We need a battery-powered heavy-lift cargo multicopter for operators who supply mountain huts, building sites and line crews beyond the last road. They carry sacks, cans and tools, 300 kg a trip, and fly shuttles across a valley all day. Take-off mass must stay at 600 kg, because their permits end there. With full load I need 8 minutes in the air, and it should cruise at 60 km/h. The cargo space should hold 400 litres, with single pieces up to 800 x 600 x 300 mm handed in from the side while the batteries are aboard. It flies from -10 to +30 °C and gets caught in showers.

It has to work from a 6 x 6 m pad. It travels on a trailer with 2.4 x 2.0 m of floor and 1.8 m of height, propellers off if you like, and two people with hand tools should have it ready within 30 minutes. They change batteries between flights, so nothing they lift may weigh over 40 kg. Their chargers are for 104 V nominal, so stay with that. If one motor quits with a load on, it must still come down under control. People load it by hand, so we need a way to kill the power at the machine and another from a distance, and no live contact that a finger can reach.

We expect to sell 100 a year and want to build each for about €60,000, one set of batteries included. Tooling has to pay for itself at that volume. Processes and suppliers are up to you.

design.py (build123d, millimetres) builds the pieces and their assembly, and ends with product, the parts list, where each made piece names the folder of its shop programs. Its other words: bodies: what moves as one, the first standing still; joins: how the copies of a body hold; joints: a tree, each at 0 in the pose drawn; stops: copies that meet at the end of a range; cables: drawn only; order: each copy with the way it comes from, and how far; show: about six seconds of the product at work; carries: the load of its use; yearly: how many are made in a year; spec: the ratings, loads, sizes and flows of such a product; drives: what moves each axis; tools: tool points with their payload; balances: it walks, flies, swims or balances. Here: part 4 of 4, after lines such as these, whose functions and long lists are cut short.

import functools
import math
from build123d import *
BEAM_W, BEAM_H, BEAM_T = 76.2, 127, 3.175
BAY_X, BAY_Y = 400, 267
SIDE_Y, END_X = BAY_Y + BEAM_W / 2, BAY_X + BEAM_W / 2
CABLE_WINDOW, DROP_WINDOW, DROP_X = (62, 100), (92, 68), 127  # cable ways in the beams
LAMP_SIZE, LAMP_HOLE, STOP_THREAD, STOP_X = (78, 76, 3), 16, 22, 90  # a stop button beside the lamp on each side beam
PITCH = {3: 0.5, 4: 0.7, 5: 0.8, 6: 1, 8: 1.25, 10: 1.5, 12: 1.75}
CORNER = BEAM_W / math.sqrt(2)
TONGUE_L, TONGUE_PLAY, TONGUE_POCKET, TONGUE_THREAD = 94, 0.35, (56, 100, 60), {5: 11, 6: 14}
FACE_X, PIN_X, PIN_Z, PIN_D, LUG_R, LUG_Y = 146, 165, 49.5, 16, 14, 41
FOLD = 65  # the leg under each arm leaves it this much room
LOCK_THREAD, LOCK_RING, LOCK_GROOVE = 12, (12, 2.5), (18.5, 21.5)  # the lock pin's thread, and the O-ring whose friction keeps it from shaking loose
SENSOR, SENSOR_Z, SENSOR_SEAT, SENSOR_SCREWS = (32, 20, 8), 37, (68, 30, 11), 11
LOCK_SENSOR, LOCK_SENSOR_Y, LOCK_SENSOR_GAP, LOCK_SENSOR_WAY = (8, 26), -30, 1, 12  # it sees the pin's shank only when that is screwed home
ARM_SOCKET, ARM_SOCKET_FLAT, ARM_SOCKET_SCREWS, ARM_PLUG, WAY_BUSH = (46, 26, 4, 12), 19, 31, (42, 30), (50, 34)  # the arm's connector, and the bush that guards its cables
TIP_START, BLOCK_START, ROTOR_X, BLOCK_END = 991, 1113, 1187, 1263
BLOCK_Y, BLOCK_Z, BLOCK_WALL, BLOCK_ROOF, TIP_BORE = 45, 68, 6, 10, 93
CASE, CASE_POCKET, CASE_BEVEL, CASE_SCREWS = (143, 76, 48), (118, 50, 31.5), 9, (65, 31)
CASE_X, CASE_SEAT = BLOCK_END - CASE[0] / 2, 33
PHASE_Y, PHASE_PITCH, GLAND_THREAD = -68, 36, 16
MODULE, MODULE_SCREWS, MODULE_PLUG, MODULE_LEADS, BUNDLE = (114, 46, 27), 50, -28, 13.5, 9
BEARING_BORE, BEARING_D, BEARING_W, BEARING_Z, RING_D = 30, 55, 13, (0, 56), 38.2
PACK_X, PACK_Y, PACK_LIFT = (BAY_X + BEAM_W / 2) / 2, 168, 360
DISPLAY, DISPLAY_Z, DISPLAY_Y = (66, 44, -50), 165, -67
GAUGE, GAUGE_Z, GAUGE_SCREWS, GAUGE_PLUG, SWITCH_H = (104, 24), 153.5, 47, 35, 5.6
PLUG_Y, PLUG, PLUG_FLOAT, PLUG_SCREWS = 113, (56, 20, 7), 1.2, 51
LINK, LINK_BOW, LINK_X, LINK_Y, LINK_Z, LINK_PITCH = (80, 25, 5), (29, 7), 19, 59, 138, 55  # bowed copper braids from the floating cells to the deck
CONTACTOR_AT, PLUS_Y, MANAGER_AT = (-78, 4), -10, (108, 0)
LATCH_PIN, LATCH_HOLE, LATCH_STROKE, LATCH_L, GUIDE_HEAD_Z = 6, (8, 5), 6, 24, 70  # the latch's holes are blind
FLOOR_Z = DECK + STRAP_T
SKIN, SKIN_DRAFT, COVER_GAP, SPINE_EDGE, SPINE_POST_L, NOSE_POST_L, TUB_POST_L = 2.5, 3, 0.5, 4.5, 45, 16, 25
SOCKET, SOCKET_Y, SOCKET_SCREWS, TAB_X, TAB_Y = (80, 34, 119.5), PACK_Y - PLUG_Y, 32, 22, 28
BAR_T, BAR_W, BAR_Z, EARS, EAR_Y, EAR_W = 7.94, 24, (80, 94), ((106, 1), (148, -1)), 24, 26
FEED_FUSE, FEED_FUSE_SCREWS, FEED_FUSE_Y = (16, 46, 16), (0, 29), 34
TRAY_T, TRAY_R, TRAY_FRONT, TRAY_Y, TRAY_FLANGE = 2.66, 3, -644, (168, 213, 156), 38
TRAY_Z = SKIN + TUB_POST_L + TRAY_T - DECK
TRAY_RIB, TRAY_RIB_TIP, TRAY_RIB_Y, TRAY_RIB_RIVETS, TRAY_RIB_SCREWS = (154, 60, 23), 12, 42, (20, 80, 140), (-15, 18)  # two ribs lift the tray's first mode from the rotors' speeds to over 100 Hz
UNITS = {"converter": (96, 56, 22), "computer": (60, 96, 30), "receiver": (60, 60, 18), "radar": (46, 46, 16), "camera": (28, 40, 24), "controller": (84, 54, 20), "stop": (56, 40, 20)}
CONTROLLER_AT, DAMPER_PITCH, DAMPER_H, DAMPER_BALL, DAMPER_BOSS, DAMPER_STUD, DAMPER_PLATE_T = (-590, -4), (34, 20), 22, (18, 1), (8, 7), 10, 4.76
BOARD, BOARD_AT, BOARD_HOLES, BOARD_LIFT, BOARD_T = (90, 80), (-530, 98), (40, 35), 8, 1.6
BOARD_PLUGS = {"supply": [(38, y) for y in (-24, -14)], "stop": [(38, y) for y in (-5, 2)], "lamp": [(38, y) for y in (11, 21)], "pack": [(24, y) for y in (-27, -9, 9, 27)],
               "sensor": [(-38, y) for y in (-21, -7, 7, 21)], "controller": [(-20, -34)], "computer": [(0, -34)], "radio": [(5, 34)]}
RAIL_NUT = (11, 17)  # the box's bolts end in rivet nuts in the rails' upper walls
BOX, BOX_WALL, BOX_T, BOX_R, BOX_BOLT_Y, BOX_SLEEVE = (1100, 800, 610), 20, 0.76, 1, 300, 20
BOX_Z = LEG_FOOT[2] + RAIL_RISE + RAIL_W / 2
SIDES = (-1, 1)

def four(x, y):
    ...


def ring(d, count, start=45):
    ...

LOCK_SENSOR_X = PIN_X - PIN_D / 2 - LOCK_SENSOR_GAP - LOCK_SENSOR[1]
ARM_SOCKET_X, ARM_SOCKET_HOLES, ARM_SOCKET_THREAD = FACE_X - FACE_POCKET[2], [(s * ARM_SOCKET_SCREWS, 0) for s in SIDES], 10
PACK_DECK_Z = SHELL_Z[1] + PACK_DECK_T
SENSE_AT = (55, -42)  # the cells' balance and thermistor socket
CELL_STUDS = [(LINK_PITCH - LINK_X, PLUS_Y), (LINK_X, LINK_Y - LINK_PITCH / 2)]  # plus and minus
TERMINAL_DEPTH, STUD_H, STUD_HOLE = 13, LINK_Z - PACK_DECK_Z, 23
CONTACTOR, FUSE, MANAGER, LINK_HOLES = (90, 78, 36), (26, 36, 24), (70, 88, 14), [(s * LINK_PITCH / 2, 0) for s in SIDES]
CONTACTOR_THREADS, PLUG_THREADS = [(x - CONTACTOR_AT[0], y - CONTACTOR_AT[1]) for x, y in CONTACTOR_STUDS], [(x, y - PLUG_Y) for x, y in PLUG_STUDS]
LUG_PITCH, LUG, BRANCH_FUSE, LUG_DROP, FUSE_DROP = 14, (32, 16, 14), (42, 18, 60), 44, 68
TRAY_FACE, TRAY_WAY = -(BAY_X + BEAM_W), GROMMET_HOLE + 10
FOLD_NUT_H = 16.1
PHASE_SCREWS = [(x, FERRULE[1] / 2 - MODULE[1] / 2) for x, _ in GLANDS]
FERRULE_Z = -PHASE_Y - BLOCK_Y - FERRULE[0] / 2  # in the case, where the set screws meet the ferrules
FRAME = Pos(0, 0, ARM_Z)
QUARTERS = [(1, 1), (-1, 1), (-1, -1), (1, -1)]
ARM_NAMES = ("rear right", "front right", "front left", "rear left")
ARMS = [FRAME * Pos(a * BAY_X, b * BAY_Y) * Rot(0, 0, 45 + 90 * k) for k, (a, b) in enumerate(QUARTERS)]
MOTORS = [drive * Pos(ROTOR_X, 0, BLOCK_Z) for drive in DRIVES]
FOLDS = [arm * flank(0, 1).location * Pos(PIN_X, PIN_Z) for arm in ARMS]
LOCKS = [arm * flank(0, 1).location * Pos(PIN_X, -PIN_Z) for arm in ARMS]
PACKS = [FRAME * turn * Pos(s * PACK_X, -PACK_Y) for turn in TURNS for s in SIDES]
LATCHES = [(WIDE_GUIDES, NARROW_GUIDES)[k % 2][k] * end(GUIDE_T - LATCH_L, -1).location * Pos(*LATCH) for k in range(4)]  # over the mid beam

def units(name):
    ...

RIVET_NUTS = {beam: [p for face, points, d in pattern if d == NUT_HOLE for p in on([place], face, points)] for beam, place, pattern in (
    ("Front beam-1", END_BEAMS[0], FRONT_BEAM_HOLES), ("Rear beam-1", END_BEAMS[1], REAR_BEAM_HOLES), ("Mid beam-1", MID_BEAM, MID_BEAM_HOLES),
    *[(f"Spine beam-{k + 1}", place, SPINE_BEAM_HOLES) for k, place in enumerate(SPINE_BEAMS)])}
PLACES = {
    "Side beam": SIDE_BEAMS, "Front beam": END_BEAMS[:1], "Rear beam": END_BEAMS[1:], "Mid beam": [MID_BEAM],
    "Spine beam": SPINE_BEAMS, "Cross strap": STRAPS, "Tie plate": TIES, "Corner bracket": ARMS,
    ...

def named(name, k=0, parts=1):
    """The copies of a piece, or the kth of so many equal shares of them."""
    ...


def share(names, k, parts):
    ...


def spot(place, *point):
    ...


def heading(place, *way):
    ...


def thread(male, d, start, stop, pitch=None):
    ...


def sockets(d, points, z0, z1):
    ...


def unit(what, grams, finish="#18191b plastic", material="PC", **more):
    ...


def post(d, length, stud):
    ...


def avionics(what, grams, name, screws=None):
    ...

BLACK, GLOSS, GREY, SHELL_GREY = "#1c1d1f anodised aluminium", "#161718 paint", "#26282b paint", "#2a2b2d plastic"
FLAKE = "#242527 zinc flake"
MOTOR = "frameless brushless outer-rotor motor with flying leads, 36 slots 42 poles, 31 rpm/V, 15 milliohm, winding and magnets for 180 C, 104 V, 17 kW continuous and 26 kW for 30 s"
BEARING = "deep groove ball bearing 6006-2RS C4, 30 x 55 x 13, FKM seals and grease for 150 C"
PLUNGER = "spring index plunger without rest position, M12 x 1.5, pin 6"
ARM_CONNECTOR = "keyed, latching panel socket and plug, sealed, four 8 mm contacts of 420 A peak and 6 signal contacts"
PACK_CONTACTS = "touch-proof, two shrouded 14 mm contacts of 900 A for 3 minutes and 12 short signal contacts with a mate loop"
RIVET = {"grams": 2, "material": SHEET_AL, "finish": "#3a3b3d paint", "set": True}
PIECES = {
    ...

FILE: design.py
    # Screws are 10.9, and all that go into metal threads have a locking patch; nuts have a nylon insert
    **{name: {"bought": size, "finish": FLAKE} for size, names in {
        "ISO7380 M3x6": ("Board screw",), "ISO7380 M3x8": ("Unit screw",), "ISO7380 M3x12": ("Sensor screw",),
        "ISO7380 M4x8": ("Module screw", "Fuse screw"), "ISO7380 M4x10": ("Deck screw", "Spine screw"), "ISO7380 M4x12": ("Cover screw", "Arm socket screw"),
        "ISO7380 M5x10": ("Nose screw",), "ISO7380 M5x12": ("Tongue screw", "Socket screw", "Bell screw"), "ISO7380 M5x16": ("Floor screw", "Tray screw"),
        "ISO7380 M6x12": ("Belly screw", "Handle screw"), "ISO7380 M8x25": ("Foot screw",), "ISO7380 M8x35": ("Box bolt",),
        "ISO4762 M4x16": ("Base screw", "Lid screw", "Tee screw"), "ISO4762 M4x40": ("Case screw", "Jaw screw"), "ISO4762 M5x20": ("Guide screw",),
        "ISO4762 M6x20": ("Saddle screw",), "ISO4762 M6x25": ("Cap screw",), "ISO4762 M6x35": ("Propeller screw",), "ISO4762 M6x70": ("Rail bolt",),
        "ISO4762 M8x20": ("Lug screw", "Terminal screw"), "ISO4762 M8x55": ("Leg bolt",), "ISO4762 M10x30": ("Shaft screw",), "ISO4026 M8x10": ("Phase screw",), "TAPPING 2.9x9.5": ("Gauge screw",),
        "ISO7040 M5": ("Post nut",), "ISO7040 M6": ("Rail nut",),
        "ISO7089 M4": ("Lid washer",), "ISO7089 M5": ("Guide washer",), "ISO7089 M8": ("Box washer",), "STANDOFF M3x8": ("Board standoff",)}.items() for name in names},
    **{name: unit(BEARING, grams, "steel", "bearing steel 100Cr6") for name, grams in (("Bearing outer ring", 70), ("Bearing inner ring", 46))},  # balls and seals are not drawn
    **{name: {"bought": f"blind rivet 4.8 x {length}, dome head", **RIVET} for name, length in (("Frame rivet", 14), ("Brace rivet", 12), ("Tray rivet", 10))},
    "Arm rivet": {"bought": "stainless blind rivet 4.8 x 14, dome head", **RIVET, "grams": 3, "material": "stainless steel 304"},
    "Arm tube": unit("roll-wrapped carbon tube 95.25 x 88.9, 929 long, twill outside under a glass veil", 1320, GLOSS, "carbon fibre"),
    "Box nut": unit("knurled blind rivet nut M8 x 17, small countersunk head, hole 11", 6, FLAKE, "cold-heading steel C10C", set=True, threads=sockets(8, [(0, 0)], 0, -RAIL_NUT[1])),
    "Shaft washer": unit("wedge-locking washer pair DIN 25201 M10, 10.7 x 16.6 x 2", 2, FLAKE, "steel C45"),
    "Pack link": unit("flexible tinned copper braid 25 x 5, 80 long, pressed ends with two 9 mm holes, 900 A for 3 minutes", 70, "steel", "copper"),
    "Link screw": unit("socket screw M8 x 16 with a captive conical spring washer", 15, FLAKE, "bolt steel 23MnB4", threads=[thread(True, 8, (0, 0, 0), (0, 0, -14))]),
    "Rivet nut": unit("knurled blind rivet nut M5 x 12, small countersunk head, hole 7", 2, FLAKE, "cold-heading steel C10C", set=True, threads=sockets(5, [(0, 0)], 0, -12)),
    "Fold nut": unit("flanged lock nut DIN 6926 M12 with nylon insert", 24, FLAKE, "cold-heading steel C10C", threads=sockets(12, [(0, 0)], 0, FOLD_NUT_H)),
    "Deck nut": unit("broaching nut M4 for laminates, knurled shank, hole 6.4", 1, "steel", "stainless steel 303", threads=sockets(4, [(0, 0)], 2, -1.5)),
    "Handle washer": unit("thick washer DIN 7349 M6, 6.4 x 17 x 3", 5, "steel", "stainless steel 304"),
    # Conical, and drawn as the screw presses them flat
    **dict.fromkeys(("Lug washer", "Terminal washer"), unit("conical spring washer DIN 6796 M8, 8.4 x 18 x 2", 3, FLAKE, "spring steel")),
    "Circlip": unit("circlip DIN 472 60 x 2", 11, "steel", "stainless spring steel 301", flexible=True),
    "Lock ring": {"bought": "ORING 12x2.5", "material": "rubber NBR", "finish": "black rubber"},
    "Lead bush": unit("rubber cable sleeve 9 x 12 x 8", 1, "black rubber", "silicone"),
    "Fold bush": unit("flanged plain bush 16 x 18 x 17, bronze with PTFE lining", 9, "bronze", "phosphor bronze"),
    "Stator": unit(MOTOR, 3050, "copper", "copper"), "Phase lead": unit(MOTOR, 25, "black rubber", "copper"), "Magnet ring": unit(MOTOR, 1150, "steel", "mild steel S235"),
    "Motor controller": unit("field-oriented motor controller module, potted, with supply leads and three M8 screw terminals, 130 V 240 A, 420 A peak, CAN", 380, "#1d4d2b plastic",
                             threads=[*sockets(4, [(s * MODULE_SCREWS, 0) for s in SIDES], 0, -8), *sockets(8, [(x, -y) for x, y in PHASE_SCREWS], -MODULE[2], FERRULE_Z - CASE_POCKET[2])]),
    "Cable gland": unit("cable gland M16 x 1.5 for 5 to 10 mm", 6, material="PA6", threads=[thread(True, GLAND_THREAD, (0, 0, 0), (0, 0, -8), 1.5)]),
    "Upper propeller": unit("carbon propeller 73 x 27 inch, clockwise, its hub bored for four bushes", 1240, "#232426 paint", "carbon fibre"),
    "Lower propeller": unit("carbon propeller 73 x 27 inch, anticlockwise, its hub bored for four bushes", 1240, "#232426 paint", "carbon fibre"),
    "Cell stack": unit("lithium pouch cell module 28S, 104 V 56 Ah 15 C, 0.5 milliohm a cell, 300 x 143 x 341, strapped, with aluminium heat plates and thermistors", 24400, "aluminium", "lithium cells",
                       threads=sockets(8, CELL_STUDS, LINK_Z, LINK_Z - TERMINAL_DEPTH)),
    "Contactor": unit("DC contactor 900 A 150 V, 12 V coil with economiser", 650, threads=sockets(8, CONTACTOR_THREADS, STUD_H, STUD_H - TERMINAL_DEPTH)),
    "Fuse": unit("bolted blade fuse 900 A 150 V DC", 130, "white plastic", "copper"),
    "Branch fuse": unit("insulated twin holder with two fuses of 350 A 150 V DC, tapped M8, for 2 x 35 mm2", 170, material="PA6-GF30 V0", threads=sockets(8, [(0, 0)], 0, -TERMINAL_DEPTH)),
    **{name: unit(ARM_CONNECTOR, grams, material="PA6-GF30 V0") for name, grams in (("Arm socket", 110), ("Arm plug", 90))},
    "Feed fuse": unit("covered fuse holder with a 10 x 38 fuse, 5 A 250 V DC", 25),
    "Pack manager": unit("battery management and protection unit 28S with precharge, a latching contactor driver, a mate loop, two supervised stop inputs, thermistor inputs, CAN, and its own 12 V 4 A and 5 V converter", 140),
    "Pack plug": unit(f"keyed blind-mate battery plug, {PACK_CONTACTS}", 220, material="PA6-GF30 V0", threads=sockets(8, PLUG_THREADS, STUD_H, STUD_H - TERMINAL_DEPTH)),
    "Pack socket": unit(f"keyed blind-mate battery socket with floating contacts, {PACK_CONTACTS}", 320, material="PA6-GF30 V0",
                        threads=[*sockets(5, [(s * SOCKET_SCREWS, 0) for s in SIDES], FLOOR_Z, FLOOR_Z + 10), *[t for s, z in zip(SIDES, BAR_Z) for t in sockets(8, [(s * TAB_X, SOCKET_Y - TAB_Y)], z, z - TERMINAL_DEPTH)]]),
    "Twin lug": unit("cable lug for 2 x 35 mm2, tapped M8, with insulating boots", 70, "copper", "copper", threads=sockets(8, [(0, 0)], 0, -TERMINAL_DEPTH)),
    "Latch body": unit(PLUNGER, 20, "steel", "stainless steel 303", threads=[thread(True, 12, (0, 0, 0), (0, 0, 0.5 - LATCH_L), 1.5)]),
    "Latch pin": unit(PLUNGER, 12, "black plastic", "stainless steel 303"),
    "Arm sensor": unit("flat inductive proximity switch 32 x 20 x 8, 8 mm on all metals, 12 V NPN", 25), "Lock sensor": unit("smooth inductive proximity switch 8 x 26, 1.5 mm, flush, 12 V NPN", 10, "steel", "stainless steel 303"),
    "Side lamp": unit("flat LED position lamp 12 V 2 W with self-adhesive back", 30, "#b4b4ba plastic"),
    "Stop button": unit("latching emergency stop switch, one opening contact and one closing contact with end-of-line resistors, 12 V 5 A, M22 x 1", 55, "red plastic", threads=[thread(True, STOP_THREAD, (0, 0, 0), (0, 0, -10), 1)]),
    **{name: unit(what, grams, "black rubber", "rubber EPDM") for name, what, grams in (
        ("Grommet", "rubber grommet for a 40 mm hole", 6), ("Lamp bush", "rubber cable sleeve 9 x 12 x 8, for the leads of lamp and stop button", 1), ("Spine washer", "rubber washer 4 x 8 x 1.5", 0.1),
        ("Edge trim", "rubber edge trim for 3 mm sheet, 310 long", 7), ("Way bush", "rubber sleeve 50 x 56 x 34", 20))},
    "Nose gasket": unit("self-adhesive hollow rubber door seal 12 x 18, 512 long", 40, "black rubber", "rubber EPDM"),
    "Spine post": post(4, SPINE_POST_L, 6), "Nose post": post(5, NOSE_POST_L, 12), "Tub post": post(5, TUB_POST_L, 10),
    "Damper": unit("hollow silicone damping ball 18 x 22, 0.7 N/mm, with an M3 stud and an M3 bush", 3, "black rubber", "silicone",
                   threads=[thread(True, 3, (0, 0, DAMPER_H), (0, 0, DAMPER_H + DAMPER_STUD)), *sockets(3, [(0, 0)], 0, 6)]),
    "Converter": avionics("isolated DC converter, 60 to 140 V in with fuse, 12 V 100 W out", 190, "converter"),
    "Vision computer": avionics("vision computer with 4G modem and control radio, 12 V 15 W", 260, "computer"),
    "Satellite receiver": avionics("RTK satellite receiver with antenna and compass, 5 V 1 W", 70, "receiver"),
    "Height radar": avionics("radar altimeter, 5 V 2 W", 45, "radar"), "Camera": avionics("downward camera, 5 V 1 W", 30, "camera"),
    "Stop receiver": avionics("coded radio emergency stop receiver with one opening relay and one closing relay with end-of-line resistors, 12 V 1 W", 60, "stop"),
    "Flight controller": avionics("flight controller with three inertial units and two barometers, 12 V 5 W", 110, "controller", four(*DAMPER_PITCH)),
}

ROTOR_NAMES = [f"{arm} {deck} rotor" for arm in ARM_NAMES for deck in ("upper", "lower")]
ON_ARM = ("Root sleeve", "Fold bush", "Way bush", "Arm tube", "Tip block", "Cable bung", "Arm rivet", "Tip cover", "Cover screw", "Controller case", "Motor controller", "Case screw", "Module screw",
          "Cable gland", "Phase screw", "Motor base", "Bearing liner", "Stator", "Bearing outer ring", "Outer spacer", "Circlip", "Lead bush", "Phase lead", "Foot screw")
ON_ROTOR = ("Motor bell", "Magnet ring", "Motor shaft", "Bearing inner ring", "Inner spacer", "Shoulder ring", "Bell screw", "Shaft cap", "Shaft washer", "Shaft screw", "Propeller bush", "Propeller screw")
PROPELLERS = [f"{('Upper', 'Lower')[m % 2]} propeller-{m // 2 + 1}" for m in range(8)]
IN_PACK = ("Pack shell", "Pack base", "Base screw", "Cell boot", "Cell stack", "Cell pad", "Pack deck", "Deck nut", "Contactor", "Fuse", "Pack manager", "Pack plug", "Deck screw", "Pack lid",
           "Lid washer", "Lid screw", "Pack handle", "Handle washer", "Handle screw", "Gauge keypad", "Gauge board", "Gauge screw", "Side pad", "End pad", "Pack link", "Link screw")
BODIES = {
    "frame": ["Mid beam-1"],
    **{f"{arm} arm": share(ON_ARM, k, 4) for k, arm in enumerate(ARM_NAMES)},
    **{f"{arm} lock": share(("Lock pin", "Lock knob", "Lock ring"), k, 4) for k, arm in enumerate(ARM_NAMES)},
    **{rotor: [*share(ON_ROTOR, m, 8), PROPELLERS[m]] for m, rotor in enumerate(ROTOR_NAMES)},
    **{f"pack {k + 1}": share(IN_PACK, k, 4) for k in range(4)},
    **{f"latch {k + 1}": named("Latch pin", k, 4) for k in range(4)},
}


def paired(first, second, how):
    """Joins each copy of the first piece to the copy of the second that it belongs to."""
    hosts = named(second)
    return [[copy, hosts[n * len(hosts) // len(PLACES[first])], how] for n, copy in enumerate(named(first))]


NUTS_IN = {beam: [nut for nut, place in zip(named("Rivet nut"), PLACES["Rivet nut"]) if place in places] for beam, places in RIVET_NUTS.items()}
JOINS = [
    *[[f"Corner bracket-{k + 1}", beam, "glue"] for k, (a, b) in enumerate(QUARTERS) for beam in ("Side beam-1" if b < 0 else "Side beam-2", "Front beam-1" if a < 0 else "Rear beam-1")],
    *[join for first, second, how in (
        ("Root sleeve", "Arm tube", "glue"), ("Tip block", "Arm tube", "glue"), ("Fold bush", "Root sleeve", "press"), ("Lock knob", "Lock pin", "press"),
        ("Stator", "Motor base", "press"), ("Bearing liner", "Motor base", "press"), ("Bearing outer ring", "Bearing liner", "press"), ("Bearing inner ring", "Motor shaft", "press"),
        ("Magnet ring", "Motor bell", "glue"),  # with an epoxy for 200 C
        ("Phase lead", "Lead bush", "press"), ("Lead bush", "Motor base", "press"), ("Cable bung", "Arm tube", "press"), ("Nose gasket", "Front beam", "glue"),
        ("Way bush", "Root sleeve", "press"), ("Lock sensor", "Corner bracket", "glue"), ("Box nut", "Box rail", "crimp"),
        ("Side pad", "Cell stack", "glue"), ("End pad", "Cell stack", "glue"), ("Socket seal", "Spine cover", "glue"),
        ("Deck nut", "Pack deck", "press"), ("Lamp bush", "Side beam", "press"), ("Side lamp", "Side beam", "glue"), ("Board standoff", "Avionics tray", "press"), ("Nose lid", "Nose tub", "glue"),
        ("Leg saddle", "Leg frame", "clamp"), ("Leg cap", "Leg frame", "clamp"), ("Brace tee", "Leg brace", "glue"), ("Rail block", "Box rail", "glue"),
        ("Floor core", "Box shell", "glue"), ("Side core", "Box shell", "glue"), ("Floor core", "Box liner", "glue"), ("Side core", "Box liner", "glue"),
        ("Box end", "Box shell", "glue"), ("End core", "Box end", "glue"), ("End liner", "End core", "glue")) for join in paired(first, second, how)],
    *[[bush, prop, "glue"] for m, prop in enumerate(PROPELLERS) for bush in named("Propeller bush", m, 8)],
    *[[nut, beam, "crimp"] for beam, nuts in NUTS_IN.items() for nut in nuts],
    *[[copy, f"Leg frame-{2 - k % 2}", "clamp"] for k in range(4) for copy in share(("Brace tee", "Tee cap", "Upper jaw", "Lower jaw"), k, 4)],
]

UNLOCK = 360 * 64
JOINTS = [
    *[{"name": f"{arm} lock", "type": "screw", "on": "frame", "moves": f"{arm} lock", "at": spot(LOCKS[k], 0, 0, 0), "axis": heading(LOCKS[k], 0, 0, 1),
       "pitch": PITCH[LOCK_THREAD], "range": [0, UNLOCK], "comes_out": True} for k, arm in enumerate(ARM_NAMES)],
    # The lock pin holds an arm open; folded, it hangs on its heel
    *[{"name": f"{arm} fold", "type": "hinge", "on": "frame", "moves": f"{arm} arm", "at": spot(FOLDS[k], 0, 0, 0), "axis": heading(FOLDS[k], 0, 0, 1),
       "range": [0, FOLD], "after": {f"{arm} lock": UNLOCK}, "holds_by": [f"Lock pin-{k + 1}", f"Root sleeve-{k + 1}"]} for k, arm in enumerate(ARM_NAMES)],
    *[{"name": rotor, "type": "hinge", "on": f"{ARM_NAMES[m // 2]} arm", "moves": rotor, "at": spot(MOTORS[m], 0, 0, sum(BEARING_Z) / 2), "axis": [0, 0, 1]} for m, rotor in enumerate(ROTOR_NAMES)],
    *[{"name": f"latch {k + 1}", "type": "slide", "on": "frame", "moves": f"latch {k + 1}", "at": spot(LATCHES[k], 0, 0, 0), "axis": heading(LATCHES[k], 0, 0, 1),
       "range": [0, LATCH_STROKE], "holds_by": [f"Latch body-{k + 1}", f"Latch pin-{k + 1}"]} for k in range(4)],
    *[{"name": f"pack {k + 1}", "type": "slide", "on": "frame", "moves": f"pack {k + 1}", "at": spot(PACKS[k], 0, 0, 0), "axis": [0, 0, 1],
       "range": [0, PACK_LIFT], "comes_out": True, "after": {f"latch {k + 1}": LATCH_STROKE}, "holds_by": "hand"} for k in range(4)],
]
STOPS = [*[{"joint": f"{arm} fold", "at": at, "between": [f"Root sleeve-{k + 1}", f"Corner bracket-{k + 1}"]} for k, arm in enumerate(ARM_NAMES) for at in (0, FOLD)],
         *[{"joint": f"pack {k + 1}", "at": 0, "between": [f"Pack lid-{k + 1}", f"Pack guide-{k + 1}"]} for k in range(4)]]


def fit(name, k=0, parts=1, way=(0, 0, 1), travel=50, along=None):
    """Steps that put in a share of a piece's copies. Each comes from way in its own axes, or from along in the product's."""
    steps = {}
    for copy in named(name, k, parts):
        steps.setdefault(tuple(along or heading(PLACES[name][int(copy.rpartition("-")[2]) - 1], *way)), []).append(copy)
    return [{"put": group, "from": list(direction), "travel": travel} for direction, group in steps.items()]


def first(name, k=0, parts=1):
    return [{"put": named(name, k, parts)}]


def built(name, steps, way, travel):
    """A group that is built aside and then put in."""
    return [{"group": name, "steps": steps}, {"put": [f"@{name}"], "from": list(way), "travel": travel}]


UP, DOWN, AFT, FORE = (0, 0, 1), (0, 0, -1), (1, 0, 0), (-1, 0, 0)


def bearing(m, n):
    return [{"put": share(("Bearing outer ring", "Bearing inner ring"), 2 * m + n, 16), "from": heading(MOTORS[m], *DOWN), "travel": 75}]


def drive_steps(m):
    """A motor is finished on the bench, its leads are clamped in its controller through the case's open back, and the two are set on the arm together."""
    out = heading(MOTORS[m], *UP)
    bearings = built(f"bearings {m + 1}", [*first("Bearing liner", m, 8), *bearing(m, 1), *fit("Outer spacer", m, 8, DOWN, 65), *fit("Inner spacer", m, 8, DOWN, 65), *bearing(m, 0)], out, 80)
    stator = {"put": share(("Stator", "Phase lead"), m, 8), "from": out, "travel": 145}
    rotor = built(f"bell {m + 1}", [*first("Motor bell", m, 8), *fit("Magnet ring", m, 8, DOWN, 55), *fit("Motor shaft", m, 8, DOWN, 80), *fit("Bell screw", m, 8), *fit("Shoulder ring", m, 8, DOWN, 85)], out, 90)
    controller = built(f"controller {m + 1}", [*first("Controller case", m, 8), *fit("Motor controller", m, 8, DOWN), *fit("Module screw", m, 8), *fit("Cable gland", m, 8)], heading(MOTORS[m], *DOWN), 70)
    return [*built(f"drive {m + 1}", [*first("Motor base", m, 8), *bearings, *fit("Circlip", m, 8), *fit("Lead bush", m, 8, travel=65), stator, *rotor,
                                      *[step for name in ("Shaft cap", "Shaft washer", "Shaft screw") for step in fit(name, m, 8, travel=45)], *controller, *fit("Phase screw", m, 8, travel=25)], out, 115),
            *fit("Case screw", m, 8, travel=60)]


def arm_steps(k):
    return [
        *fit("Arm plug", k, 4, travel=80),
        *built(f"arm {k + 1}", [*first("Arm tube", k, 4), *fit("Root sleeve", k, 4, FORE, 125), *fit("Tip block", k, 4, AFT, 130), *fit("Arm rivet", k, 4, travel=30), *fit("Fold bush", k, 4),
                                *fit("Way bush", k, 4, DOWN), *fit("Cable bung", k, 4, travel=170), *drive_steps(2 * k), *drive_steps(2 * k + 1), *fit("Foot screw", k, 4),
                                *fit("Tip cover", k, 4), *fit("Cover screw", k, 4)], heading(ARMS[k], *AFT), 60),
        *fit("Fold pin", k, 4, travel=140), *fit("Fold nut", k, 4, travel=25),
        *built(f"lock {k + 1}", [*first("Lock pin", k, 4), *fit("Lock ring", k, 4, DOWN, 85), *fit("Lock knob", k, 4)], heading(LOCKS[k], *UP), 130)]


def pack_steps(k):
    return built(f"pack {k + 1}", [
        *first("Pack shell", k, 4), *fit("Pack base", k, 4, DOWN), *fit("Base screw", k, 4), *fit("Cell boot", k, 4, travel=370),
        *built(f"cells {k + 1}", [*first("Cell stack", k, 4), *fit("Side pad", k, 4), *fit("End pad", k, 4)], UP, 370), *fit("Cell pad", k, 4),
        *built(f"deck {k + 1}", [*first("Pack deck", k, 4), *[step for name in ("Deck nut", "Contactor", "Pack manager", "Pack plug", "Deck screw") for step in fit(name, k, 4)]], UP, 40),
        *fit("Fuse", k, 4), *fit("Pack link", k, 4), *fit("Link screw", k, 4),
        *built(f"lid {k + 1}", [*first("Pack lid", k, 4), *fit("Pack handle", k, 4), *fit("Handle washer", k, 4, travel=95), *fit("Handle screw", k, 4, travel=95),
                                *fit("Gauge keypad", k, 4, DOWN, 80), *fit("Gauge board", k, 4, DOWN, 80), *fit("Gauge screw", k, 4, travel=80)], UP, 80),
        *fit("Lid washer", k, 4, travel=80), *fit("Lid screw", k, 4, travel=80)], UP, PACK_LIFT)


def rail_steps(k):
    return built(f"rail {k + 1}", [*first("Box rail", k, 2), *fit("Rail block", k, 2, DOWN), *[step for n in range(4) for step in fit("Upper jaw", 4 * k + n, 8, (0, 0, SIDES[n % 2]))],
                                   *fit("Rail bolt", k, 2, travel=80), *fit("Rail nut", k, 2), *fit("Box nut", k, 2)], UP, 50)


ORDER = [
    *first("Front beam"), *fit("Grommet", 0, 3), *fit("Edge trim", 0, 2),
    *fit("Corner bracket", 1, 4, along=(0, 1, 0), travel=110), *fit("Corner bracket", 2, 4, along=(0, -1, 0), travel=110), *fit("Side beam", along=AFT, travel=110),
    *built("cross", [*first("Mid beam"), *fit("Grommet", 1, 3), *fit("Grommet", 2, 3), *fit("Spine beam", way=AFT)], AFT, 2 * BAY_X + 10),
    *built("tail", [*first("Rear beam"), *fit("Edge trim", 1, 2), *fit("Corner bracket", 0, 4, along=(0, 1, 0), travel=110), *fit("Corner bracket", 3, 4, along=(0, -1, 0), travel=110)], AFT, 110),
    *fit("Tongue screw"), *fit("Belly screw"), *fit("Cross strap"), *fit("Tie plate"), *fit("Frame rivet", travel=30), *fit("Rivet nut", travel=30),
    *fit("Lamp bush", way=DOWN, travel=90), *fit("Side lamp"), *fit("Stop button"), *fit("Arm socket", travel=110), *fit("Arm socket screw", travel=90),
    *fit("Arm sensor"), *fit("Sensor screw"), *fit("Lock sensor"), *fit("Pack guide", way=AFT), *fit("Narrow guide", way=AFT), *fit("Guide washer"), *fit("Guide screw"),
    *[step for k in range(2) for step in built(f"floor {k + 1}", [*first("Spine floor", k, 2), {"put": [f"Pack socket-{2 - k}", f"Pack socket-{3 + k}"], "from": UP, "travel": 30},
                                                                  *fit("Socket screw", k, 2)], UP, 50)],
    *fit("Floor screw"),
    *[step for k in range(2) for step in [*built(f"bar {k + 1}", [*first("Busbar", k, 2), *fit(("Branch fuse", "Twin lug")[k], way=DOWN), *fit("Lug washer", k, 2), *fit("Lug screw", k, 2)], UP, 80),
                                          *fit("Terminal washer", k, 2), *fit("Terminal screw", k, 2)]],
    *fit("Feed fuse"), *fit("Fuse screw"), *fit("Spine post"), *fit("Spine cover", travel=60), *fit("Spine washer"), *fit("Spine screw"), *fit("Socket seal"),
    *built("avionics", [*first("Avionics tray"), *fit("Tray rib", along=UP, travel=80), *fit("Tray rivet", travel=80), *fit("Board standoff", way=DOWN), *fit("Tub post"), *fit("Post nut"),
                        *built("damped controller", [*first("Flight controller"), *fit("Damper plate", way=DOWN), *fit("Damper", way=DOWN)], UP, 50),
                        *[step for name in ("Converter", "Vision computer", "Satellite receiver", "Stop receiver", "Height radar", "Camera", "Unit screw", "Interlock board", "Board screw") for step in fit(name)]], FORE, 40),
    *fit("Tray screw"), *fit("Nose post"), *fit("Nose gasket"), *built("nose", [*first("Nose tub"), *fit("Nose lid", travel=90)], FORE, 320), *fit("Nose screw"),
    *fit("Leg saddle", way=DOWN), *fit("Saddle screw"),
    *built("landing gear", [
        *first("Leg frame", 0, 2),
        *[step for k in range(2) for step in built(f"brace {k + 1}", [*first("Leg brace", k, 2), *fit("Brace tee", 2 * k, 4, along=(0, -1, 0)), *fit("Brace tee", 2 * k + 1, 4, along=(0, 1, 0)),
                                                                      *fit("Brace rivet", k, 2, travel=30)], (0, -1, 0), 60)],
        *fit("Leg frame", 1, 2, along=(0, -1, 0)), *fit("Tee cap", way=AFT), *fit("Tee screw"),
        *rail_steps(0), *rail_steps(1), *fit("Lower jaw", along=DOWN), *fit("Jaw screw")], DOWN, 60),
    *fit("Leg cap", way=AFT), *fit("Cap screw"), *fit("Leg bolt", travel=70),
    {"group": "box", "steps": [
        *first("Box shell"), *built("box floor", [*first("Floor core"), *fit("Box sleeve")], AFT, BOX[0]), *fit("Side core", along=AFT, travel=BOX[0]), *fit("Box liner", along=AFT, travel=BOX[0]),
        *[step for k in range(2) for step in built(f"box end {k + 1}", [*first("Box end", k, 2), *fit("End core", k, 2), *fit("End liner", k, 2)], (SIDES[k], 0, 0), 40)]]},
    {"put": ["@box"], "path": [[0, 0, 10], [0, -1100, 0]]}, *[{"put": named(name), "path": [[0, 0, BOX[2] + 70], [0, -1100, 0]]} for name in ("Box washer", "Box bolt")],
    *[step for k in range(4) for step in arm_steps(k)],
    *[step for k in range(4) for step in pack_steps(k)],
    *[{"put": share(("Latch body", "Latch pin"), k, 4), "path": [heading(LATCHES[k], 0, 0, LATCH_L + LATCH_STROKE + 1), [0, 0, 130]]} for k in range(4)],
    *[step for m, prop in enumerate(PROPELLERS) for step in built(f"propeller {m + 1}", [{"put": [prop]}, *fit("Propeller bush", m, 8)], heading(MOTORS[m], *UP), 50)], *fit("Propeller screw"),
]


# ======== Wiring

def lead(d, colour, *legs):
    """A cable through corners, each rounded to three diameters. A leg is a body, a place and the corners in that place."""
    corners = [(body, (place * Pos(*p)).position) for body, place, points in legs for p in points]
    ways = [(b - a).normalized() for (_, a), (_, b) in zip(corners, corners[1:])]
    through = [(*corners[0], ways[0])]
    for (body, at), before, after in zip(corners[1:], ways, ways[1:]):
        half, radius = math.radians(before.get_angle(after)) / 2, 3.15 * d
        middle = at + (after - before).normalized() * radius * (1 / math.cos(half) - 1) if half > 0.3 else None
        through += [(body, at - before * radius * math.tan(half), before), *[(body, middle, (before + after).normalized())] * bool(half > 0.3),
                    (body, at + after * radius * math.tan(half), after)] if half > 0.03 else [(body, at, after)]
    through.append((*corners[-1], ways[-1]))
    return {"d": d, "finish": f"{colour} rubber", "through": [[body, [round(v, 2) for v in at], [round(v, 4) for v in way]] for body, at, way in through]}

POWER_D, SIGNAL_D, PACK_LEAD_D, STRAP_D, FEED_D, LEAD_D, WIRE_D = 11, 6, 5, 4, 3.5, 3, 1.2
# An arm's four supply cables lie in a square with like poles across from each other, so that their fields cancel at the compass
QUAD, QUAD_Y, QUAD_Z, QUAD_X, BUNDLE_Y = [(1, 0), (0, 1), (0, 0), (1, 1)], (9.5, 22), (-36, -23), 265, BAY_Y - TONGUE_L - 6
DROPS = [(-53, 205, 22), (-23, 152, 9.5), (-38, 205, 22), (-23, 205, 22)]  # how deep each hangs from its terminal, and where it leaves that level
COIL_START, COIL_STEP, COIL_R, COIL_CORNERS = 300, 55, 22, 12  # the loose coil in the tube that pays out when an arm folds
NOSE_PITCH, TERMINAL_Y = 6.2, BLOCK_Y + CASE_POCKET[2] - MODULE[2] - 4


def nose_lane(column, row):
    """A place in the close-packed bundle that passes the nose's grommet."""
    return column * NOSE_PITCH / 2, row * NOSE_PITCH * math.sqrt(3) / 2


def round_corner(k, y, z):
    """From the end beam through the bracket, at y and z from the arm's axis."""
    a, b = QUARTERS[k]
    return [("frame", FRAME, [(a * END_X - b * y, b * BUNDLE_Y, z)]), ("frame", ARMS[k], [(CORNER - a * b * y * math.tan(math.pi / 8), y, z)])]


def through_fold(k, d, colour, start, y, z, last):
    """The frame's cable to the arm's socket, and the arm's own from the plug, through the loose coil, to a controller."""
    coil = [(COIL_START + (n + 1) * COIL_STEP, y + u, z + v) for n, (u, v) in enumerate((ring(2 * COIL_R, 4, 0) * 3)[:COIL_CORNERS])]
    yield lead(d, colour, ("frame", FRAME, start), *round_corner(k, y, z), ("frame", ARMS[k], [(ARM_SOCKET_X - ARM_SOCKET[1], y, z)]))
    yield lead(d, colour, ("frame", ARMS[k], [(ARM_SOCKET_X + ARM_SOCKET[2] + ARM_PLUG[1], y, z)]),
               (f"{ARM_NAMES[k]} arm", ARMS[k], [(COIL_START - 25, y, z), *coil, (BLOCK_START - 65, y, z), *last]))


def from_nose(lane, target, height):
    """From a socket in the nose, over the tray's rib or along between the ribs, and down to the grommet."""
    x, y, z = target
    turn_down = (TRAY_FACE - 70, math.copysign(18, y), height) if abs(y) > TRAY_RIB_Y else (TRAY_FACE - 44, y, height)
    return [target, (x, y, height), turn_down, (TRAY_FACE - 24, *lane), (TRAY_FACE + 2, *lane)]


def socket_of(name, n=0, across=0, rise=0):
    size, place = UNITS[name], PLACES["Flight controller"][0] if name == "controller" else units(name)[n]
    return tuple((FRAME.inverse() * place * Pos(size[0] / 2 - 9, across, size[2] + 6 + rise)).position)


def board_plug(name, n=0):
    x, y = BOARD_PLUGS[name][n]
    return BOARD_AT[0] + x, BOARD_AT[1] + y, TRAY_Z - TRAY_T + BOARD_LIFT + BOARD_T


def arm_cables(k):
    a, b = QUARTERS[k]
    body, plug_x, leads_x = f"{ARM_NAMES[k]} arm", CASE_X + MODULE_PLUG, CASE_X + MODULE_LEADS
    for n, ((column, row), (drop, *leaves)) in enumerate(zip(QUAD, DROPS)):
        (x, side), y, z = EARS[n // 2], a * b * SIDES[column] * BUNDLE, SIDES[row] * BUNDLE
        bar, x, lane, turn = int(a * side != b), a * (x + SIDES[n % 2] * LUG_PITCH / 2), (b * QUAD_Y[column], QUAD_Z[row]), a * END_X - b * y
        start = [(x, b * EAR_Y, BAR_Z[bar] - (FUSE_DROP, LUG_DROP)[bar]), (x, b * EAR_Y, drop), (a * leaves[0], b * leaves[1], drop), (a * QUAD_X, *lane), (turn, *lane), (turn, b * 85, lane[1])]
        yield from through_fold(k, POWER_D, ("red", "black")[bar], start, y, z, [(leads_x, y, z), (leads_x, math.copysign(TERMINAL_Y, y), z)])
    lane = nose_lane(b * (3 - a), 0)
    start = [*from_nose(lane, socket_of("controller", 0, b * (10 - 5 * a)), 40), (a * END_X, *lane), (a * END_X, b * 100, 0)]
    yield from through_fold(k, SIGNAL_D, "grey", start, 0, 0, [(plug_x - 3, 0, 0), (plug_x - 3, -TERMINAL_Y, 0)])
    yield lead(STRAP_D, "grey", (body, ARMS[k], [(plug_x + 3, s * TERMINAL_Y, 0) for s in SIDES]))
    lane, turn, over = nose_lane(b * (2 - a), -a), a * (END_X + 16), ARM_SOCKET_FLAT + LEAD_D
    start = [*from_nose(lane, board_plug("sensor", k), 14 + 4 * k), (turn, *lane), (turn, b * 40, lane[1]), (turn, b * 110, over)]
    outlet, low = FACE_X - SENSOR_SEAT[2] + SENSOR[2] / 2, SENSOR_Z - SENSOR[1] / 2
    yield lead(LEAD_D, "grey", ("frame", FRAME, start), *round_corner(k, 0, over), ("frame", ARMS[k], [(outlet - low + over, 0, over), (outlet, 0, low)]))
    loop = [(LOCK_SENSOR_X, PIN_Z), (LOCK_SENSOR_X - 12, PIN_Z), (LOCK_SENSOR_X - 12, low + 2), (outlet, low + 3)]
    yield lead(LEAD_D, "grey", ("frame", ARMS[k], [*[(x, LOCK_SENSOR_Y, z) for x, z in loop], (outlet, -SENSOR[0] / 2, low + 3)]))


def pack_cables(k):
    """The manager's leads: to the cells, the contactor's coil, its far terminal, the plug and the gauge."""
    top, edge, gap = PACK_DECK_Z + MANAGER[2], MANAGER_AT[0] - MANAGER[0] / 2, LINK_Y - LINK[0] / 2 - 6
    high, low, row = top + 19, top - 7, edge + 15
    for d, colour, points in (
            (STRAP_D, "grey", [(*SENSE_AT, LINK_Z), (*SENSE_AT, high), (row, -34, high), (row, -34, top)]),
            (LEAD_D, "grey", [(row, gap, top), (row, gap, top + 14), (CONTACTOR_AT[0] + CONTACTOR[0] / 2, gap, top + 14)]),
            (WIRE_D, "red", [(edge, gap, low), (-LINK_X, gap, low), (-LINK_X, gap + 6, low)]),
            (STRAP_D, "grey", [(row, 30, top), (row, 30, high), (0, 60, high), (0, PLUG_Y, high), (0, PLUG_Y, PACK_DECK_Z + 20)]),
            *[(WIRE_D, colour, [(row - y, -MANAGER[1] / 2, low), (row - y, y - 57, low), (GAUGE_PLUG + 12, y - 57, low), (GAUGE_PLUG, y + DISPLAY_Y, low), (GAUGE_PLUG, y + DISPLAY_Y, GAUGE_Z - BOARD_T)])
              for colour, y in (("red", -2.5), ("black", 0), ("grey", 2.5))]):
        yield lead(d, colour, (f"pack {k + 1}", PACKS[k], points))


def frame_cables():
    under_bars, funnel = FLOOR_Z + 7, -BAY_X + 70
    for k, (a, b) in enumerate(QUARTERS):
        lane = nose_lane(b, 1) if a > 0 else nose_lane(2 * b, 2)
        run = [(-END_X, *lane), (funnel, 3 * b, 42), (-DROP_X, 3 * b, 42)] if a < 0 else [(DROP_X, *lane)]
        yield PACK_LEAD_D, "grey", [*from_nose(lane, board_plug("pack", k), 34 + 5 * k), *run, (a * DROP_X, 3 * b, under_bars), (a * PACK_X, 3 * b, under_bars),
                                    (a * PACK_X, b * (SOCKET_Y - SOCKET[1] / 2), under_bars)]
    for n, b in enumerate(SIDES):
        y, fuse_end, fuse_z = 7.4 * b, FEED_FUSE[1] / 2, FLOOR_Z + 9
        lug_x, lug_z = -EARS[b < 0][0] - LUG_PITCH / 2, BAR_Z[1] - LUG_DROP + 8
        ear_z, fuse_y = BAR_Z[0] + BAR_T / 2, b * (FEED_FUSE_Y + 4)
        yield FEED_D, "red", [(b * (EARS[0][0] - EAR_W / 2), b * (EAR_Y + 4), ear_z), (b * 76, b * (EAR_Y + 4), ear_z), (b * 50, fuse_y, fuse_z), (b * fuse_end, fuse_y, fuse_z)]
        to_fuse = [(-100, y, 18), (-100, y, fuse_z), (-76, y, fuse_z), (-46, b * (FEED_FUSE_Y - 4), fuse_z), (-fuse_end, b * (FEED_FUSE_Y - 4), fuse_z)]
        for m, (colour, last) in enumerate((("red", to_fuse), ("black", [(lug_x, y, 28), (lug_x, y, lug_z), (lug_x, b * (EAR_Y - 5), lug_z)]))):
            lane = nose_lane(b * (3 - m), -1 - m)
            yield FEED_D, colour, [*from_nose(lane, socket_of("converter", n, 12 + 6 * m), 22 + 5 * n), (-END_X, *lane), (-BAY_X - 20, 2 * y, lane[1]), (funnel, 2 * y, last[0][2]), (-PACK_X, y, last[0][2]), *last]
        # Lamp and stop button of a side share the bush in its beam
        lane = nose_lane(0, 2 * b)
        yield LEAD_D, "grey", [*from_nose(lane, board_plug("lamp", n), 24 + 4 * n), (0, *lane), (0, b * 100, lane[1]), (0, b * 200, -2 * b), (0, b * (BAY_Y + BEAM_W - 12), -2 * b)]
        lane, turn = nose_lane(0, 2.7 * b), b * (BAY_Y + 21)
        yield LEAD_D, "yellow", [*from_nose(lane, board_plug("stop", n), 18 + 3 * n), (0, *lane), (0, b * 100, lane[1]), (0, b * 200, 2 * b), (0, turn, 2 * b),
                                 (-b * STOP_X, turn, 0), (-b * STOP_X, b * (BAY_Y + BEAM_W - 36), 0)]
        start, stop = socket_of("converter", n, -10), board_plug("supply", n)
        yield STRAP_D, "red", [start, (*start[:2], 52 + 5 * n), (*stop[:2], 52 + 5 * n), stop]
    for start, stop, height in ((board_plug("controller"), socket_of("controller", 0, 19), 48), (board_plug("computer"), socket_of("computer", 0, -30), 44),
                                (socket_of("controller", 0, -19), socket_of("computer", 0, 20), 32), (socket_of("controller", 0, 10), socket_of("receiver"), 31),
                                (board_plug("radio"), socket_of("stop"), 12)):
        yield LEAD_D, "grey", [start, (*start[:2], height), (*stop[:2], height), stop]
    for start, name, rise in ((socket_of("controller"), "radar", 46), (socket_of("computer", 0, 32), "camera", 20)):
        bend = socket_of(name, rise=rise)
        yield LEAD_D, "grey", [start, (*start[:2], bend[2]), bend, socket_of(name)]


CABLES = [*[cable for k in range(4) for cable in (*arm_cables(k), *pack_cables(k))], *[lead(d, colour, ("frame", FRAME, points)) for d, colour, points in frame_cables()]]


def all_arms(joint, value):
    return {f"{arm} {joint}": value for arm in ARM_NAMES}


PARKED = 10  # turned so far, the blades of neighbouring arms pass each other as they fold
SHOW = [{"move": {rotor: 1440 * SIDES[m % 2] + PARKED for m, rotor in enumerate(ROTOR_NAMES)}, "seconds": 3, "steady": True},
        {"move": {**all_arms("lock", UNLOCK), "latch 1": LATCH_STROKE}, "seconds": 0.4},
        {"move": {**all_arms("fold", FOLD), "pack 1": PACK_LIFT}, "seconds": 1.2},
        {"move": {**all_arms("fold", 0), "pack 1": 0}, "seconds": 1.1},
        {"move": {**all_arms("lock", 0), "latch 1": 0}, "seconds": 0.4}]

product = {
    "name": "Folding coaxial eight-rotor cargo drone, 300 kg payload",
    "yearly": 100,
    "pieces": PIECES, "bodies": BODIES, "joins": JOINS, "joints": JOINTS, "stops": STOPS, "order": ORDER,
    # A full-load hover takes 1,800 rpm and 66 N m of each motor, full throttle 2,300 rpm and 106 N m; the speed given is that without load
    "drives": [{"joint": rotor, "by": share(("Stator", "Magnet ring"), m, 8), "rated": 70, "peak": 120, "speed": 3200 * 6} for m, rotor in enumerate(ROTOR_NAMES)],
    "tools": [{"on": "Box liner-1", "at": [0, 0, BOX_Z + BOX_WALL], "payload_kg": 300}],
    "balances": True,
    "carries": [{"on": ["Box liner-1"], "newtons": 300 * 9.81}],
    # Rails
    #   104 V: four 28S packs of 56 Ah in parallel, each through its braids, contactor, 900 A fuse and plug to the two busbars (plus below).
    #     A pack gives 270 A in a full-load hover and 310 A when nearly spent, 640 A at full throttle and 840 A at the controllers' peak.
    #     The gauge's button starts the manager: it precharges the bus, then closes its own contactor from its own converter and holds it, whatever the frame's electronics do.
    #     Coil and precharge are fed through the mate loop, doubled short contacts that the socket bridges: they make 10 mm after the poles and break 10 mm before them.
    #     So a pack that is out or lifted is dead at its plug, and starts afresh with its precharge. The managers close only when all four are mated; on the ground all open when one is lifted
    #   12 V: two isolated 100 W converters, each behind a 5 A fuse at the busbars, joined by diodes on the interlock board; 2.5 A. Every branch has a fuse there, the flight controller a diode and a reservoir too
    #   5 V: the interlock board's regulator for its own logic; the flight controller's and the computer's for their sensors, 0.8 A; each pack manager's for its gauge board, 35 mA
    # Loads and inputs
    #   8 motors: each its own 350 A branch fuse and 240 A controller (135 to 155 A in a hover, 320 A at full throttle, 420 A peak), a red and a black 35 mm2 silicone cable by the arm's connector, and its own three 25 mm2 phase leads.
    #     They brake electrically and have no encoders: the controllers read the rotor angle, and the winding's temperature by its resistance, from the phases
    #   8 controllers: a CAN and PWM cable from the flight controller by each arm's connector, and a jumper to the arm's second controller
    #   4 contactors: each driven by its own pack's manager
    #   two stop buttons on the ground, stop receiver from afar: each of these two ways has its own fuse and its own RUN and TRIP lines, which pass through the interlock board as plain copper to all four managers.
    #     The buttons' opening contacts lie in series in RUN, and their closing contacts in parallel on TRIP, with 2,000 ohms at the end of each lead.
    #     Both pressed give 143 ohms, and the managers take 100 to 400 ohms for a stop.
    #     A stop breaks its RUN, and takes its TRIP from 1,000 to 250 ohms to ground. The managers feed TRIP themselves, so a stop needs no fuse or supply of the frame, and each sees a broken or shorted core.
    #     On both signs of either stop a manager opens contactor and precharge, repeats the stop over CAN, and stays off until its button is pressed. One sign alone bars the next take-off
    #   4 arm sensors, each in series with its lock sensor: inputs of the interlock board, which lets the flight controller arm only when all arms are home and all pins screwed in; a grey lead each
    #   4 pack managers: cell taps and thermistors by the sense lead, CAN and both stops' lines by the pack's lead, the gauge board by three wires
    #   2 lamps: a MOSFET of the interlock board, and a lead each; receiver and radar: the flight controller; camera: the vision computer
    # A signal lead is drawn as one cord, even where its fine cores hang loose at the damped flight controller, and the loom's braided sleeve is left off
    "cables": CABLES,
    "show": SHOW,
    "spec": {"grams": 300000, "volts": 104, "watts": 130000,
             "loads": [{"on": copy, "newtons": 240 * 9.81, "way": UP, "at": spot(arm, ROTOR_X, 0, 0)} for copy, arm in zip(named("Tip block"), ARMS)]},
}
